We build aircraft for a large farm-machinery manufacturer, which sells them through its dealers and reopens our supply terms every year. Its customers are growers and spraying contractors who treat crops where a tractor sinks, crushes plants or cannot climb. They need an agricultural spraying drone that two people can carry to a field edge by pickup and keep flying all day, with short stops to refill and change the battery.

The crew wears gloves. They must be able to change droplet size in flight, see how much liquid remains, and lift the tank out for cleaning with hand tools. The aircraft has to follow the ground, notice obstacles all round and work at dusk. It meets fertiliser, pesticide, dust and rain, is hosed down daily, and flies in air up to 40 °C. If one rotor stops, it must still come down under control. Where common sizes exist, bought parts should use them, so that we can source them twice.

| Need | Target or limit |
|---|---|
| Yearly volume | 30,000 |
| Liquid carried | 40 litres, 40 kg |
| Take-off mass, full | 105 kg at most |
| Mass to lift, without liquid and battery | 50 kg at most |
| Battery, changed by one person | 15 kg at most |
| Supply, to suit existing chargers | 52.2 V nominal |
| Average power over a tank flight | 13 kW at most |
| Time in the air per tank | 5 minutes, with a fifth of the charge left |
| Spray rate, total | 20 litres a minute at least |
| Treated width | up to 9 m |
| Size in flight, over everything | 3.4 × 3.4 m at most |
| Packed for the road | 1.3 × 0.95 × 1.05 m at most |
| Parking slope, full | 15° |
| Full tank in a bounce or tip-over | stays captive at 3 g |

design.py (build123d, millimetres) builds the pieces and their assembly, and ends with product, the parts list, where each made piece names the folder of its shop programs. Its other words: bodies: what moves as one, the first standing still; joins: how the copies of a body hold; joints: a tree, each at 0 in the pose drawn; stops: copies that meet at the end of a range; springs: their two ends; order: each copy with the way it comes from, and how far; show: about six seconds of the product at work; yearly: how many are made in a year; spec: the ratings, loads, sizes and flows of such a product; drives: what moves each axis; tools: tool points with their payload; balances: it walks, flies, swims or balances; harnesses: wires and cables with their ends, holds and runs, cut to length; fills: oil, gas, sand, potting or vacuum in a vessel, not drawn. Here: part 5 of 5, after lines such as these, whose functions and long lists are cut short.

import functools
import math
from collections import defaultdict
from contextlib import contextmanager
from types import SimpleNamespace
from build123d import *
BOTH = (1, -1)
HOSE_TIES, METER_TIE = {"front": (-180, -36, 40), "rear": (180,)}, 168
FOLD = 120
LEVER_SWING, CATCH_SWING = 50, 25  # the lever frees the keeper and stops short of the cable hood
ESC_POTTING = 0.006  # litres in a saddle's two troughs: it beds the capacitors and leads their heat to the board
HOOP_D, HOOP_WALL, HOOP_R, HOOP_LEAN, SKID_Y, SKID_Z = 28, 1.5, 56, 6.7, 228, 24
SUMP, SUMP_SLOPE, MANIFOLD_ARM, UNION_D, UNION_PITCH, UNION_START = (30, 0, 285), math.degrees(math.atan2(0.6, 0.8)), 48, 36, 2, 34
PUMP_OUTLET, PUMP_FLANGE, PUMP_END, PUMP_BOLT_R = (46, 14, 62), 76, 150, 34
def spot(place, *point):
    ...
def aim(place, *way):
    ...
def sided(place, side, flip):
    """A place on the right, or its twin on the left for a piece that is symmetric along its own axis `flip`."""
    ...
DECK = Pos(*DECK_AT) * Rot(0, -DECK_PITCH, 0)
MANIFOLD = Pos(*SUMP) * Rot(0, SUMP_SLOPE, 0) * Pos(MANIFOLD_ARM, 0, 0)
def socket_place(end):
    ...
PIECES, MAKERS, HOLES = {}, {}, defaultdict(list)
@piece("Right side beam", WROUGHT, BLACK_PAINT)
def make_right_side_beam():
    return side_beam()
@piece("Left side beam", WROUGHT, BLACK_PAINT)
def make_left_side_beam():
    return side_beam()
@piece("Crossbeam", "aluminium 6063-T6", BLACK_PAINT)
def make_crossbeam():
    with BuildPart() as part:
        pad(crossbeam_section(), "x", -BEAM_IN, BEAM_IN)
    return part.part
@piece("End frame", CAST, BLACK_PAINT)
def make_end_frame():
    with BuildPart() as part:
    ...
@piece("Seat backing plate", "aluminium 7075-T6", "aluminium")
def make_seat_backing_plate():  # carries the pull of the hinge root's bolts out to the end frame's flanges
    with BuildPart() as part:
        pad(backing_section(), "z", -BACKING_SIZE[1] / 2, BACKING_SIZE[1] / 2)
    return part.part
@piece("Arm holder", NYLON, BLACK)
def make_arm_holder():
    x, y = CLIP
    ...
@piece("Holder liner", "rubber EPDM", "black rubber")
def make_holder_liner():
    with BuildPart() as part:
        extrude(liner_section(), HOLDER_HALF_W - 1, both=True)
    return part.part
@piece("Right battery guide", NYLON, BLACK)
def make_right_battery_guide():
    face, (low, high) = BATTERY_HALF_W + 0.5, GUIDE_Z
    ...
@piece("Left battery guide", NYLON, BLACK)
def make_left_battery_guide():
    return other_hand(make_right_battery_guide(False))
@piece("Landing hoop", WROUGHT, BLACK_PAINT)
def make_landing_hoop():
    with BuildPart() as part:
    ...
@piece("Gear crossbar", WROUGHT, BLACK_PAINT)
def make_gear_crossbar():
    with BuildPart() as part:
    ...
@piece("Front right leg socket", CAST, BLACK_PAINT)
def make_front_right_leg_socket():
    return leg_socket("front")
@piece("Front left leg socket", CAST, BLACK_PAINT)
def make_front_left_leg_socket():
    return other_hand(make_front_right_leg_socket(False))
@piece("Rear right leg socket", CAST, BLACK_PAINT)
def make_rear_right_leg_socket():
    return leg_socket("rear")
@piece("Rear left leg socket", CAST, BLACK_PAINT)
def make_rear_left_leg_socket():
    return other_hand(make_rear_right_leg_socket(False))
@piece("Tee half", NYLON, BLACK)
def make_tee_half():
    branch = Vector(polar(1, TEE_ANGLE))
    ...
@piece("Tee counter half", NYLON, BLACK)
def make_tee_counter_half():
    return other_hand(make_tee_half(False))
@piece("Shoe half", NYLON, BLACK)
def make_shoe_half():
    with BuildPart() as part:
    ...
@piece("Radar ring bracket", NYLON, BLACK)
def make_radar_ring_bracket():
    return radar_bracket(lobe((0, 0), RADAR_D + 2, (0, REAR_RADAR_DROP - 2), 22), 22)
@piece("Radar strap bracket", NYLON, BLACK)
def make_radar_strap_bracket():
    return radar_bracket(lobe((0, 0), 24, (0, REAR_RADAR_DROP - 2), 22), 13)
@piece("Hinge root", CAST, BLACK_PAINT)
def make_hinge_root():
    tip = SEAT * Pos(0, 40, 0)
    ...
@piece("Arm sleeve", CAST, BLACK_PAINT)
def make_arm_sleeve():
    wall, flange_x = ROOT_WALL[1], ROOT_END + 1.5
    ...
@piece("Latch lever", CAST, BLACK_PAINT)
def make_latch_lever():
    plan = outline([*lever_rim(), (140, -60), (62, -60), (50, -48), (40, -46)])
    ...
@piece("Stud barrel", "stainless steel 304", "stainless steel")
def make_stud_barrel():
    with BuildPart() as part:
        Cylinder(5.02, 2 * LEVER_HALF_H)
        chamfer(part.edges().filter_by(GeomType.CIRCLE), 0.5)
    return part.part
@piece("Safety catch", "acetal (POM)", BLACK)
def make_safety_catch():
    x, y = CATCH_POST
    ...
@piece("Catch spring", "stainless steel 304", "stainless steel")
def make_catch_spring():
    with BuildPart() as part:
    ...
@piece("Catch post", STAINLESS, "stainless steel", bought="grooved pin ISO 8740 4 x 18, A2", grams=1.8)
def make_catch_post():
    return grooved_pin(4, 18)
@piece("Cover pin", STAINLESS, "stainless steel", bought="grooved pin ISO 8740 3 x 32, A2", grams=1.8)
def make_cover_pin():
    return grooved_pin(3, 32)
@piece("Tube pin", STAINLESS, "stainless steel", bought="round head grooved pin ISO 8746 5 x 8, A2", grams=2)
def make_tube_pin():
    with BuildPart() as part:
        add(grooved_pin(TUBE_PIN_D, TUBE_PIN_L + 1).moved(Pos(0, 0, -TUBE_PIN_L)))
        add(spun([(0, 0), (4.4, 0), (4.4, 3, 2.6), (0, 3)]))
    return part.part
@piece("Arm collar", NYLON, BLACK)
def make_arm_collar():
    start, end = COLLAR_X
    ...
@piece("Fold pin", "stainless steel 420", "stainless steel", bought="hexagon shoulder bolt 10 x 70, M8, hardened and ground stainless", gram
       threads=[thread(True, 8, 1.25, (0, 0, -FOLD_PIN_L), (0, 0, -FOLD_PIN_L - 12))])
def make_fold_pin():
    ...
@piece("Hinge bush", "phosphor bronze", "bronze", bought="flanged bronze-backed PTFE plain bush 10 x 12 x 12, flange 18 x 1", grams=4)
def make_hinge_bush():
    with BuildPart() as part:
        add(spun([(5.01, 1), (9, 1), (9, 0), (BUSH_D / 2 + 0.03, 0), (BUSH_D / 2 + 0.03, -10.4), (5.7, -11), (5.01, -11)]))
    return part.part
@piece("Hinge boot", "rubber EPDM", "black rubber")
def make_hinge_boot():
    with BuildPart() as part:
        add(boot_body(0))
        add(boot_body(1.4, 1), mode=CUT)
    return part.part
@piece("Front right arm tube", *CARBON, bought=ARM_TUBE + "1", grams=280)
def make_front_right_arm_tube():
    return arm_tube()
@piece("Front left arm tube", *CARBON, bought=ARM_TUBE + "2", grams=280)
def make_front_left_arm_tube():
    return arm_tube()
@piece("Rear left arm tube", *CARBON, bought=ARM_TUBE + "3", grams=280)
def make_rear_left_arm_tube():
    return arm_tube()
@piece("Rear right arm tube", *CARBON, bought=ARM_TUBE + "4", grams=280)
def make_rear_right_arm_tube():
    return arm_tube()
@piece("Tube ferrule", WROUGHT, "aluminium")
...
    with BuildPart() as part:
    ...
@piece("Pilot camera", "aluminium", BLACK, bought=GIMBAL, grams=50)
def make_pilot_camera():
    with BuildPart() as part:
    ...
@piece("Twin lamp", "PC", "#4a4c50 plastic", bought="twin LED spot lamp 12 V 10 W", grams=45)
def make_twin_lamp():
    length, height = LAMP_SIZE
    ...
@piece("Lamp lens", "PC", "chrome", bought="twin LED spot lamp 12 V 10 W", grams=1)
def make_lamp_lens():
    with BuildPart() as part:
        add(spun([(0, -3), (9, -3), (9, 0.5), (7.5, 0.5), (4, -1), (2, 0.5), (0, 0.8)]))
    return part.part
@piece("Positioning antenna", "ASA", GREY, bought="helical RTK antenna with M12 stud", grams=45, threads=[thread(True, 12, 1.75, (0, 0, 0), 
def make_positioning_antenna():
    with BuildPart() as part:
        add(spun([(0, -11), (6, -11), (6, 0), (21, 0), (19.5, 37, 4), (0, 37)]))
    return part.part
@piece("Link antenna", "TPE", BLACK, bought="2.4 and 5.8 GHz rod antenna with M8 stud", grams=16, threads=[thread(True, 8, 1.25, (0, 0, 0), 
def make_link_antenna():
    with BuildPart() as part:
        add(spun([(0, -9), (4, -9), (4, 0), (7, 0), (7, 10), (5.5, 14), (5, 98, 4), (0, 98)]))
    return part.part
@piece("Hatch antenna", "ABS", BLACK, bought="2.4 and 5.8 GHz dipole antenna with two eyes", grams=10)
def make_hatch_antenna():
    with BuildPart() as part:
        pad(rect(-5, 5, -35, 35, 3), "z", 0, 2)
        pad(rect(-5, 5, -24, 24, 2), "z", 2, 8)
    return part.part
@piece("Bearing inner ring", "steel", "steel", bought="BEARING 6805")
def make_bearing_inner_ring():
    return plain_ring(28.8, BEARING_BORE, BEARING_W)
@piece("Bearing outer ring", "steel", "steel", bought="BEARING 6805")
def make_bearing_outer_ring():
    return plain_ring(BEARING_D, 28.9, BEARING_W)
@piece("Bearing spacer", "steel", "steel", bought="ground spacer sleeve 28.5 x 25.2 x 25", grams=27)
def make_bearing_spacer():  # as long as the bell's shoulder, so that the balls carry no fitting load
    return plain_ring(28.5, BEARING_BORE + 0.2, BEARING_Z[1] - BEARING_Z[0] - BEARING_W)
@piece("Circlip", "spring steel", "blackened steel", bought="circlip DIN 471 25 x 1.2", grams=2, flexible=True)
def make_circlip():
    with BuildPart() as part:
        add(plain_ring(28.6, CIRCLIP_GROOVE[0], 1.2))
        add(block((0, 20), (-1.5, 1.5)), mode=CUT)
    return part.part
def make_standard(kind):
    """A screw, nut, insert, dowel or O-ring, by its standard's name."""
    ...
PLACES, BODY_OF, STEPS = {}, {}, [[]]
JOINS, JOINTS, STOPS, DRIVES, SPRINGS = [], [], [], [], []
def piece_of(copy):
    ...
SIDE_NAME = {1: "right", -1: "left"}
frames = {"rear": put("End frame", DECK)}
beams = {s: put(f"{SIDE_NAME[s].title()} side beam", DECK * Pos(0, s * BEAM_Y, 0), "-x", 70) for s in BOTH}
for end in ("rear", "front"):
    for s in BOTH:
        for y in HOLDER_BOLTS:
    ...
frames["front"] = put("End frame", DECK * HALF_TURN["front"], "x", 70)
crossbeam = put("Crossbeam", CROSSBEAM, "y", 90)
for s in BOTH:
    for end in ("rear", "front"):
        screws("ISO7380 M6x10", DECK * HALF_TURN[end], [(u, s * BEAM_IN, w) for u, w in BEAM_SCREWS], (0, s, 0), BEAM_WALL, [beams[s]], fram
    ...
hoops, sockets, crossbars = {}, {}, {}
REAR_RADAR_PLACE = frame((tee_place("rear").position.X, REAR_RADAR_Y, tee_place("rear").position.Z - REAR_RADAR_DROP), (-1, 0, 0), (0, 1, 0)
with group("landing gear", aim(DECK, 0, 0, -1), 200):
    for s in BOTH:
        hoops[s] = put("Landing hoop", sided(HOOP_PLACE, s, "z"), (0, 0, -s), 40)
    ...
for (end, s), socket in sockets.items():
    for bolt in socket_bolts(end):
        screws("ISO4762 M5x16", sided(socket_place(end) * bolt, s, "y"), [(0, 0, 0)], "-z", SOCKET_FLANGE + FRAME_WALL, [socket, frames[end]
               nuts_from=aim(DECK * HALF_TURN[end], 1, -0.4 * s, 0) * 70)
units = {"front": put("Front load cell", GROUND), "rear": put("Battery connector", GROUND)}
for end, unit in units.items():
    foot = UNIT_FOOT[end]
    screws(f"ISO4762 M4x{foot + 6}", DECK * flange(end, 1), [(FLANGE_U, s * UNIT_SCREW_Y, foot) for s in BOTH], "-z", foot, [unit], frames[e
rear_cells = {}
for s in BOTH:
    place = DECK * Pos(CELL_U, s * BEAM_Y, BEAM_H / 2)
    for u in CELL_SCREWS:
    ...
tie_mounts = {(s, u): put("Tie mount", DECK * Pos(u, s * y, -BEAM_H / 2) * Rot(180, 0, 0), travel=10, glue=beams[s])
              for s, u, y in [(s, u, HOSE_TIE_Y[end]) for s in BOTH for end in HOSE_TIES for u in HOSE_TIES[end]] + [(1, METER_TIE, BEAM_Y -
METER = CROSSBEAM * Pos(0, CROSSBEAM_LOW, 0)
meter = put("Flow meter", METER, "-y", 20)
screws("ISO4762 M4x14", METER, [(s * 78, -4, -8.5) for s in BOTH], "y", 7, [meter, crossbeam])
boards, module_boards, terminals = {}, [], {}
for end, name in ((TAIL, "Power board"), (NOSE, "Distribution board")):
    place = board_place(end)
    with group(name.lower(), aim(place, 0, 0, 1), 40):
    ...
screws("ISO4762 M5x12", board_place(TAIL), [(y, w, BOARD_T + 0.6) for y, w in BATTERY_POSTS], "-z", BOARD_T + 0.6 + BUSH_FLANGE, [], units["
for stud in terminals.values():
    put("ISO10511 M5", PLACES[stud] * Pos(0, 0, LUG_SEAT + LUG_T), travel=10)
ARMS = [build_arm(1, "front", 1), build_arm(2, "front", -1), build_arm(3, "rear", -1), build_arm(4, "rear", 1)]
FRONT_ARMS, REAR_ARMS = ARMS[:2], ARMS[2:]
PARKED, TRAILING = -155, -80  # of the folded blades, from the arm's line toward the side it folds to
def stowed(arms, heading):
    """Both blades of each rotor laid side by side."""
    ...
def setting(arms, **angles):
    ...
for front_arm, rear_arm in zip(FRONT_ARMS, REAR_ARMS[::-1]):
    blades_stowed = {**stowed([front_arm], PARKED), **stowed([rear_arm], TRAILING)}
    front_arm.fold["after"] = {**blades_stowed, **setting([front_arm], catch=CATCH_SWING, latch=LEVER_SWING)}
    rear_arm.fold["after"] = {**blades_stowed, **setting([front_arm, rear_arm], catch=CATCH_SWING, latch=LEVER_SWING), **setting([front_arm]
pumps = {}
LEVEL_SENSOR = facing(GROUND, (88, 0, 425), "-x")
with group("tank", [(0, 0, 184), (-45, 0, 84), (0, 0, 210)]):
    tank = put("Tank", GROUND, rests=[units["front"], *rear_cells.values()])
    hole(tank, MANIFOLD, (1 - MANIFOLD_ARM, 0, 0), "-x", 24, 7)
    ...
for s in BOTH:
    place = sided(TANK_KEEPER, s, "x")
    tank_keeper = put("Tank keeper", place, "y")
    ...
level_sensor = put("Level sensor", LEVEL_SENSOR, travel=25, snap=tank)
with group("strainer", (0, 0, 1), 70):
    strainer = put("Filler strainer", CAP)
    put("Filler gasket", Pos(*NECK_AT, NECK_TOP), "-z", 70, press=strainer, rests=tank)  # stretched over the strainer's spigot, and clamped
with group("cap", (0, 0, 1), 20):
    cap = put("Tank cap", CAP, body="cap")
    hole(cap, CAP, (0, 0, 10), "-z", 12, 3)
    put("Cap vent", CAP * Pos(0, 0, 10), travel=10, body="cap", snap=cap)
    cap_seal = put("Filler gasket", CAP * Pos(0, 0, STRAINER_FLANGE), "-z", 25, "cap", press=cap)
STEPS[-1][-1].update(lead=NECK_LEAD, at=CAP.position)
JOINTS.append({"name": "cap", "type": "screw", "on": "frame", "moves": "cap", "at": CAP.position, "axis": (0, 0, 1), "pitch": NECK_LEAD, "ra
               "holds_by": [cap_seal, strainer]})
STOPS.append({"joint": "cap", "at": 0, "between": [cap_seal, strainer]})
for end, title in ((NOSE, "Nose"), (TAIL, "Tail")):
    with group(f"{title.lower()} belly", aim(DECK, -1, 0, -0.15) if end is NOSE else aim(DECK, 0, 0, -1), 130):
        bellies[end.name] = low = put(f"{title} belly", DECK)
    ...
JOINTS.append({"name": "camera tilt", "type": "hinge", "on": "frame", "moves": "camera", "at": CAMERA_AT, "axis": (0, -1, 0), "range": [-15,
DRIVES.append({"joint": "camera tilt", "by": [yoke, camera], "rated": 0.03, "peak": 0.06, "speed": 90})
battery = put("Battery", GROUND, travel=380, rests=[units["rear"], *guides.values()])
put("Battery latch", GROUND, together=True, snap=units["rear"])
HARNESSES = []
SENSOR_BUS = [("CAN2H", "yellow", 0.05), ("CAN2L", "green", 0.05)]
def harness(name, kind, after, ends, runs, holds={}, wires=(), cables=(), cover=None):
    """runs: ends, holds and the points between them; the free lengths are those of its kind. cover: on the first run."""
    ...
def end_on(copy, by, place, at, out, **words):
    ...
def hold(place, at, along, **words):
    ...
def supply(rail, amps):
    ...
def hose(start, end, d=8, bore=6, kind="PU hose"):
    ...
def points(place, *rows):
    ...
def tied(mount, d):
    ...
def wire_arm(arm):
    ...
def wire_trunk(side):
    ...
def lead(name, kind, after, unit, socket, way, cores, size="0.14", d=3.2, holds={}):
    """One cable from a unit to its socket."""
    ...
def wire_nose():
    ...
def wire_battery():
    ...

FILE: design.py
def wire_tank():
    under = lambda x: end_on(meter, "M8 4", METER, (x, -52, METER_PORT_Z), (0, -1, 0), keyed="coloured rings")
    lead("Meter", "meter", "@power board", end_on(meter, "lead", METER, (70, -15, METER_PORT_Z + 4), (1, 0, 0)), {"board": boards["rear"], "ref": "J1"},
         [*points(DECK, (126, 125, -48), (145, 159, -41)), "tie", *points(DECK, (228, 164, -42), (268, 142, -48), (280, 90, -50), (284, 46, -70)), "grip", *points(DECK, (352, 42, -74), (364, 30, -54))],
         supply("PUMP1", 3.9) + SENSOR_BUS + supply("PUMP2", 3.9), "0.34", 5.2, {"tie": tied(tie_mounts[1, METER_TIE], 5.2), "grip": tied(meter_grip, 5.2)})
    lead("Level lead", "level", level_sensor, end_on(level_sensor, "lead", LEVEL_SENSOR, (0, 0, 8), (0, 0, 1)), under(0), [Vector(112, 0, 438)], supply("+5V", 0.02) + SENSOR_BUS)
    for s, pump in pumps.items():
        side = SIDE_NAME[s].title()
        lead(f"{side} pump lead", "pump", "@tank", end_on(pump.motor, "lead", pump.place, (26, 0, 122), (1, 0, 0)), under(s * 30), [Vector(108, s * 105, 350), Vector(104, s * 36, 420)],
             supply("PUMP1" if s > 0 else "PUMP2", 3.9) + SENSOR_BUS, "0.34", 4.6)
        lead(f"{side} cell lead", "rear cell", meter, end_on(rear_cells[s], "lead", PLACES[rear_cells[s]], (14, 0, 7), (1, 0, 0)), end_on(meter, "M8 4", METER, (s * 58, -3, 21), (0, 1, 0)),
             points(DECK, (130, s * 155, 37), (132, s * 85, 32)), supply("+3V3", 0.01) + [("CELL_P", "green", 0), ("CELL_N", "white", 0)])
        harness(f"{side} pump hose", f"{SIDE_NAME[s]} pump hose", "@tank",
                {"pump": end_on(pump.casing, "fitting", pump.place, PUMP_OUTLET, (1, 0, 0)), "meter": end_on(meter, "fitting", METER, (s * 58, -64, METER_PORT_Z), (0, -1, 0))},
                [["pump", "meter"]], cables=[hose("pump", "meter", 12, 9)])
    socket = sided(socket_place("rear"), -1, "y")
    inboard = math.copysign(HOOP_D / 2 + 2, -aim(socket, 0, -1, 0).Y)
    lead("Rear radar lead", "rear radar", "@power board", end_on(rear_radar, "M8 4", REAR_RADAR_PLACE, (0, 0, -34), (0, 0, -1)), {"board": boards["rear"], "ref": "J2"},
         [Vector(392, -176, 205), Vector(376, -178, 262), "lower tie", "upper tie", *points(DECK, (296, -125, -92), (296, -96, -76), (325, -92, -76), (346, -86, -64))],
         supply("RADAR12", 1.5) + SENSOR_BUS, holds={f"{name} tie": hold(socket, (0, inboard, z), (0, 0, 1), tie=hoops[-1]) for name, z in (("upper", 110), ("lower", 270))})


for each in ARMS:
    wire_arm(each)
for each in BOTH:
    wire_trunk(each)
wire_nose()
wire_battery()
wire_tank()

SPRAYING = {**{m.rotor: m.sense * 1080 for arm in ARMS for m in arm.motors}, **setting(ARMS, atomiser=-2160), "right pump": -1800, "left pump": -1800}


def after_spraying(pose):
    return {joint: angle + SPRAYING.get(joint, 0) for joint, angle in pose.items()}


SHOW = [{"move": {**SPRAYING, "camera tilt": 60}, "seconds": 3, "steady": True},
        {"move": after_spraying({**stowed(FRONT_ARMS, PARKED), **stowed(REAR_ARMS, TRAILING), **setting(ARMS, catch=CATCH_SWING), "camera tilt": 0}), "seconds": 0.9},
        {"move": setting(ARMS, latch=LEVER_SWING), "seconds": 0.3},
        {"move": setting(FRONT_ARMS, fold=FOLD), "seconds": 1},
        {"move": setting(REAR_ARMS, fold=FOLD), "seconds": 1}]
SHOW.append({"move": {m.rotor: SHOW[1]["move"][m.rotor] + arm.up * (PARKED - TRAILING) for arm in REAR_ARMS for m in arm.motors}, "seconds": 0.4})

def copies(name):
    shape = MAKERS[name]() if name in MAKERS else make_standard(name)
    return [place * shape for copy, place in PLACES.items() if piece_of(copy) == name]


if __name__ == "__main__":
    assembly = Compound(children=[
        *copies("End frame"),  # End frame
        *copies("Right side beam"),  # Right side beam
        *copies("Left side beam"),  # Left side beam
        *copies("Beam spacer"),  # Beam spacer
        *copies("Crossbeam"),  # Crossbeam
        *copies("ISO7380 M6x10"),  # ISO7380 M6x10
        *copies("Right battery guide"),  # Right battery guide
        *copies("ISO4762 M5x12"),  # ISO4762 M5x12
        *copies("Arm holder"),  # Arm holder
        *copies("ISO4762 M5x45"),  # ISO4762 M5x45
        *copies("Holder liner"),  # Holder liner
        *copies("ISO2338 8x12"),  # ISO2338 8x12
        *copies("Hinge root"),  # Hinge root
        *copies("Seat backing plate"),  # Seat backing plate
        *copies("ISO4762 M8x25"),  # ISO4762 M8x25
        *copies("ISO4762 M6x20"),  # ISO4762 M6x20
        *copies("ISO4762 M5x40"),  # ISO4762 M5x40
        *copies("ISO10511 M5"),  # ISO10511 M5
        *copies("Left battery guide"),  # Left battery guide
        *copies("Landing hoop"),  # Landing hoop
        *copies("Gear crossbar"),  # Gear crossbar
        *copies("Tee half"),  # Tee half
        *copies("Tee counter half"),  # Tee counter half
        *copies("ISO4762 M3x12"),  # ISO4762 M3x12
        *copies("ISO10511 M3"),  # ISO10511 M3
        *copies("ISO4762 M3x30"),  # ISO4762 M3x30
        *copies("Front right leg socket"),  # Front right leg socket
        *copies("ISO7380 M5x45"),  # ISO7380 M5x45
        *copies("Radar ring bracket"),  # Radar ring bracket
        *copies("Rear radar base"),  # Rear radar base
        *copies("Rear radar dome"),  # Rear radar dome
        *copies("Radar strap bracket"),  # Radar strap bracket
        *copies("ISO4762 M4x12"),  # ISO4762 M4x12
        *copies("ISO4017 M6x12"),  # ISO4017 M6x12
        *copies("ISO4762 M3x16"),  # ISO4762 M3x16
        *copies("Rear right leg socket"),  # Rear right leg socket
        *copies("Shoe half"),  # Shoe half
        *copies("Front left leg socket"),  # Front left leg socket
        *copies("Rear left leg socket"),  # Rear left leg socket
        *copies("ISO4762 M5x16"),  # ISO4762 M5x16
        *copies("Front load cell"),  # Front load cell
        *copies("Battery connector"),  # Battery connector
        *copies("ISO4762 M4x14"),  # ISO4762 M4x14
        *copies("ISO4762 M4x10"),  # ISO4762 M4x10
        *copies("Rivet nut"),  # Rivet nut
        *copies("Rear load cell"),  # Rear load cell
        *copies("Tie mount"),  # Tie mount
        *copies("Flow meter"),  # Flow meter
        *copies("ISO10511 M4"),  # ISO10511 M4
        *copies("Power board"),  # Power board
        *copies("Terminal stud"),  # Terminal stud
        *copies("Terminal bush"),  # Terminal bush
        *copies("Distribution board"),  # Distribution board
        *copies("Module case"),  # Module case
        *copies("Vent membrane"),  # Vent membrane
        *copies("Radio board"),  # Radio board
        *copies("ISO7380 M3x6"),  # ISO7380 M3x6
        *copies("Avionics board"),  # Avionics board
        *copies("Spray board"),  # Spray board
        *copies("Arm sleeve"),  # Arm sleeve
        *copies("Hinge bush"),  # Hinge bush
        *copies("ISO2338 8x24"),  # ISO2338 8x24
        *copies("Front right arm tube"),  # Front right arm tube
        *copies("Tube ferrule"),  # Tube ferrule
        *copies("Tube pin"),  # Tube pin
        *copies("Arm collar"),  # Arm collar
        *copies("Motor mount"),  # Motor mount
        *copies("Loom bush"),  # Loom bush
        *copies("ISO4762 M5x25"),  # ISO4762 M5x25
        *copies("Motor base"),  # Motor base
        *copies("Upper spindle"),  # Upper spindle
        *copies("ISO4762 M5x14"),  # ISO4762 M5x14
        *copies("Motor bell"),  # Motor bell
        *copies("Bearing outer ring"),  # Bearing outer ring
        *copies("Bearing inner ring"),  # Bearing inner ring
        *copies("Bearing spacer"),  # Bearing spacer
        *copies("Magnet ring"),  # Magnet ring
        *copies("Stator"),  # Stator
        *copies("Circlip"),  # Circlip
        *copies("Controller case"),  # Controller case
        *copies("Controller lens"),  # Controller lens
        *copies("Thermal pad"),  # Thermal pad
        *copies("Controller board"),  # Controller board
        *copies("Controller header"),  # Controller header
        *copies("Controller saddle"),  # Controller saddle
        *copies("ISO7380 M3x12"),  # ISO7380 M3x12
        *copies("ISO7380 M4x8"),  # ISO7380 M4x8
        *copies("Lower spindle"),  # Lower spindle
        *copies("Fold pin"),  # Fold pin
        *copies("ISO10511 M8"),  # ISO10511 M8
        *copies("Latch lever"),  # Latch lever
        *copies("Stud barrel"),  # Stud barrel
        *copies("ISO4017 M6x25"),  # ISO4017 M6x25
        *copies("ISO4035 M6"),  # ISO4035 M6
        *copies("Catch spring"),  # Catch spring
        *copies("Safety catch"),  # Safety catch
        *copies("ISO2338 4x26"),  # ISO2338 4x26
        *copies("ISO4762 M6x60"),  # ISO4762 M6x60
        *copies("ISO10511 M6"),  # ISO10511 M6
        *copies("Catch post"),  # Catch post
        *copies("Hinge boot"),  # Hinge boot
        *copies("Blade sleeve"),  # Blade sleeve
        *copies("Blade washer"),  # Blade washer
        *copies("CCW blade core"),  # CCW blade core
        *copies("CCW blade"),  # CCW blade
        *copies("Blade clamp"),  # Blade clamp
        *copies("ISO7380 M8x30"),  # ISO7380 M8x30
        *copies("Hub cap"),  # Hub cap
        *copies("CW blade core"),  # CW blade core
        *copies("CW blade"),  # CW blade
        *copies("Front stalk shell"),  # Front stalk shell
        *copies("Spray valve"),  # Spray valve
        *copies("Hose clip"),  # Hose clip
        *copies("Atomiser housing"),  # Atomiser housing
        *copies("Atomiser motor"),  # Atomiser motor
        *copies("Atomiser shaft"),  # Atomiser shaft
        *copies("ISO7380 M3x10"),  # ISO7380 M3x10
        *copies("Feed nipple"),  # Feed nipple
        *copies("Spray disc"),  # Spray disc
        *copies("ISO4762 M3x8"),  # ISO4762 M3x8
        *copies("Front stalk cover"),  # Front stalk cover
        *copies("TAPPING 3.5x16"),  # TAPPING 3.5x16
        *copies("TAPPING 3.5x19"),  # TAPPING 3.5x19
        *copies("Stalk band"),  # Stalk band
        *copies("Pod guard"),  # Pod guard
        *copies("Front left arm tube"),  # Front left arm tube
        *copies("Rear left arm tube"),  # Rear left arm tube
        *copies("Rear stalk shell"),  # Rear stalk shell
        *copies("Rear stalk cover"),  # Rear stalk cover
        *copies("Rear right arm tube"),  # Rear right arm tube
        *copies("Tank"),  # Tank
        *copies("Pump manifold"),  # Pump manifold
        *copies("Outlet strainer"),  # Outlet strainer
        *copies("ORING 30x2"),  # ORING 30x2
        *copies("Drain cap"),  # Drain cap
        *copies("Pump seat"),  # Pump seat
        *copies("INSERT M4x8"),  # INSERT M4x8
        *copies("Pump motor"),  # Pump motor
        *copies("Pump rotor"),  # Pump rotor
        *copies("Impeller"),  # Impeller
        *copies("ISO7380 M3x8"),  # ISO7380 M3x8
        *copies("ORING 48x2"),  # ORING 48x2
        *copies("Pump casing"),  # Pump casing
        *copies("Union nut"),  # Union nut
        *copies("Union tail"),  # Union tail
        *copies("ORING 26x2"),  # ORING 26x2
        *copies("Pump hose clip"),  # Pump hose clip
        *copies("Pump clip"),  # Pump clip
        *copies("Pump guard"),  # Pump guard
        *copies("Tank keeper"),  # Tank keeper
        *copies("Level sensor"),  # Level sensor
        *copies("Filler strainer"),  # Filler strainer
        *copies("Filler gasket"),  # Filler gasket
        *copies("Tank cap"),  # Tank cap
        *copies("Cap vent"),  # Cap vent
        *copies("Nose belly"),  # Nose belly
        *copies("Camera bracket"),  # Camera bracket
        *copies("Camera yoke"),  # Camera yoke
        *copies("Pilot camera"),  # Pilot camera
        *copies("Stereo bar"),  # Stereo bar
        *copies("ISO7380 M3x18"),  # ISO7380 M3x18
        *copies("Vision unit"),  # Vision unit
        *copies("Grommet"),  # Grommet
        *copies("Link antenna"),  # Link antenna
        *copies("ISO4035 M8"),  # ISO4035 M8
        *copies("Nose shell"),  # Nose shell
        *copies("INSERT M3x5"),  # INSERT M3x5
        *copies("Front cable hood"),  # Front cable hood
        *copies("Radar plate"),  # Radar plate
        *copies("Front radar base"),  # Front radar base
        *copies("Front radar dome"),  # Front radar dome
        *copies("Stereo camera"),  # Stereo camera
        *copies("TAPPING 2.9x9.5"),  # TAPPING 2.9x9.5
        *copies("Front cover"),  # Front cover
        *copies("Twin lamp"),  # Twin lamp
        *copies("Lamp lens"),  # Lamp lens
        *copies("Cover pin"),  # Cover pin
        *copies("Tail belly"),  # Tail belly
        *copies("Tail shell"),  # Tail shell
        *copies("Positioning antenna"),  # Positioning antenna
        *copies("ISO4035 M12"),  # ISO4035 M12
        *copies("Rear cable hood"),  # Rear cable hood
        *copies("Rear hatch"),  # Rear hatch
        *copies("Hatch antenna"),  # Hatch antenna
        *copies("Battery"),  # Battery
        *copies("Battery latch"),  # Battery latch
    ])

product = {
    "name": "Coaxial crop-spraying drone, 40 litres",
    "yearly": 30000,
    "pieces": PIECES,
    "bodies": {body: [copy for copy in PLACES if BODY_OF[copy] == body] for body in dict.fromkeys(BODY_OF.values())},
    "joins": JOINS,
    "joints": JOINTS,
    "stops": STOPS,
    "springs": SPRINGS,
    "drives": DRIVES,
    "balances": True,
    "tools": [{"on": tank, "at": (-45, 0, 580), "payload_kg": 40}],
    "fills": [{"in": copy, "of": "heat-conducting silicone potting", "litres": ESC_POTTING} for copy in PLACES if piece_of(copy) == "Controller saddle"],
    "harnesses": HARNESSES,
    "order": STEPS[0],
    "show": SHOW,
    "spec": {"grams": 53500, "volts": 52.2, "watts": 13000,
             # full thrust of an arm's two rotors
             "loads": [{"on": arm.mount, "newtons": 455, "way": (0, 0, 1), "at": arm.pod.position} for arm in ARMS[::3]],
             "flows": [{"of": "water", "bar": 1, "in": spot(MANIFOLD, 4 - MANIFOLD_ARM, 0, 0), "out": spot(pump.place, *PUMP_OUTLET) - aim(pump.place, 1, 0, 0) * 3, "bore": 6} for pump in pumps.values()]},
}
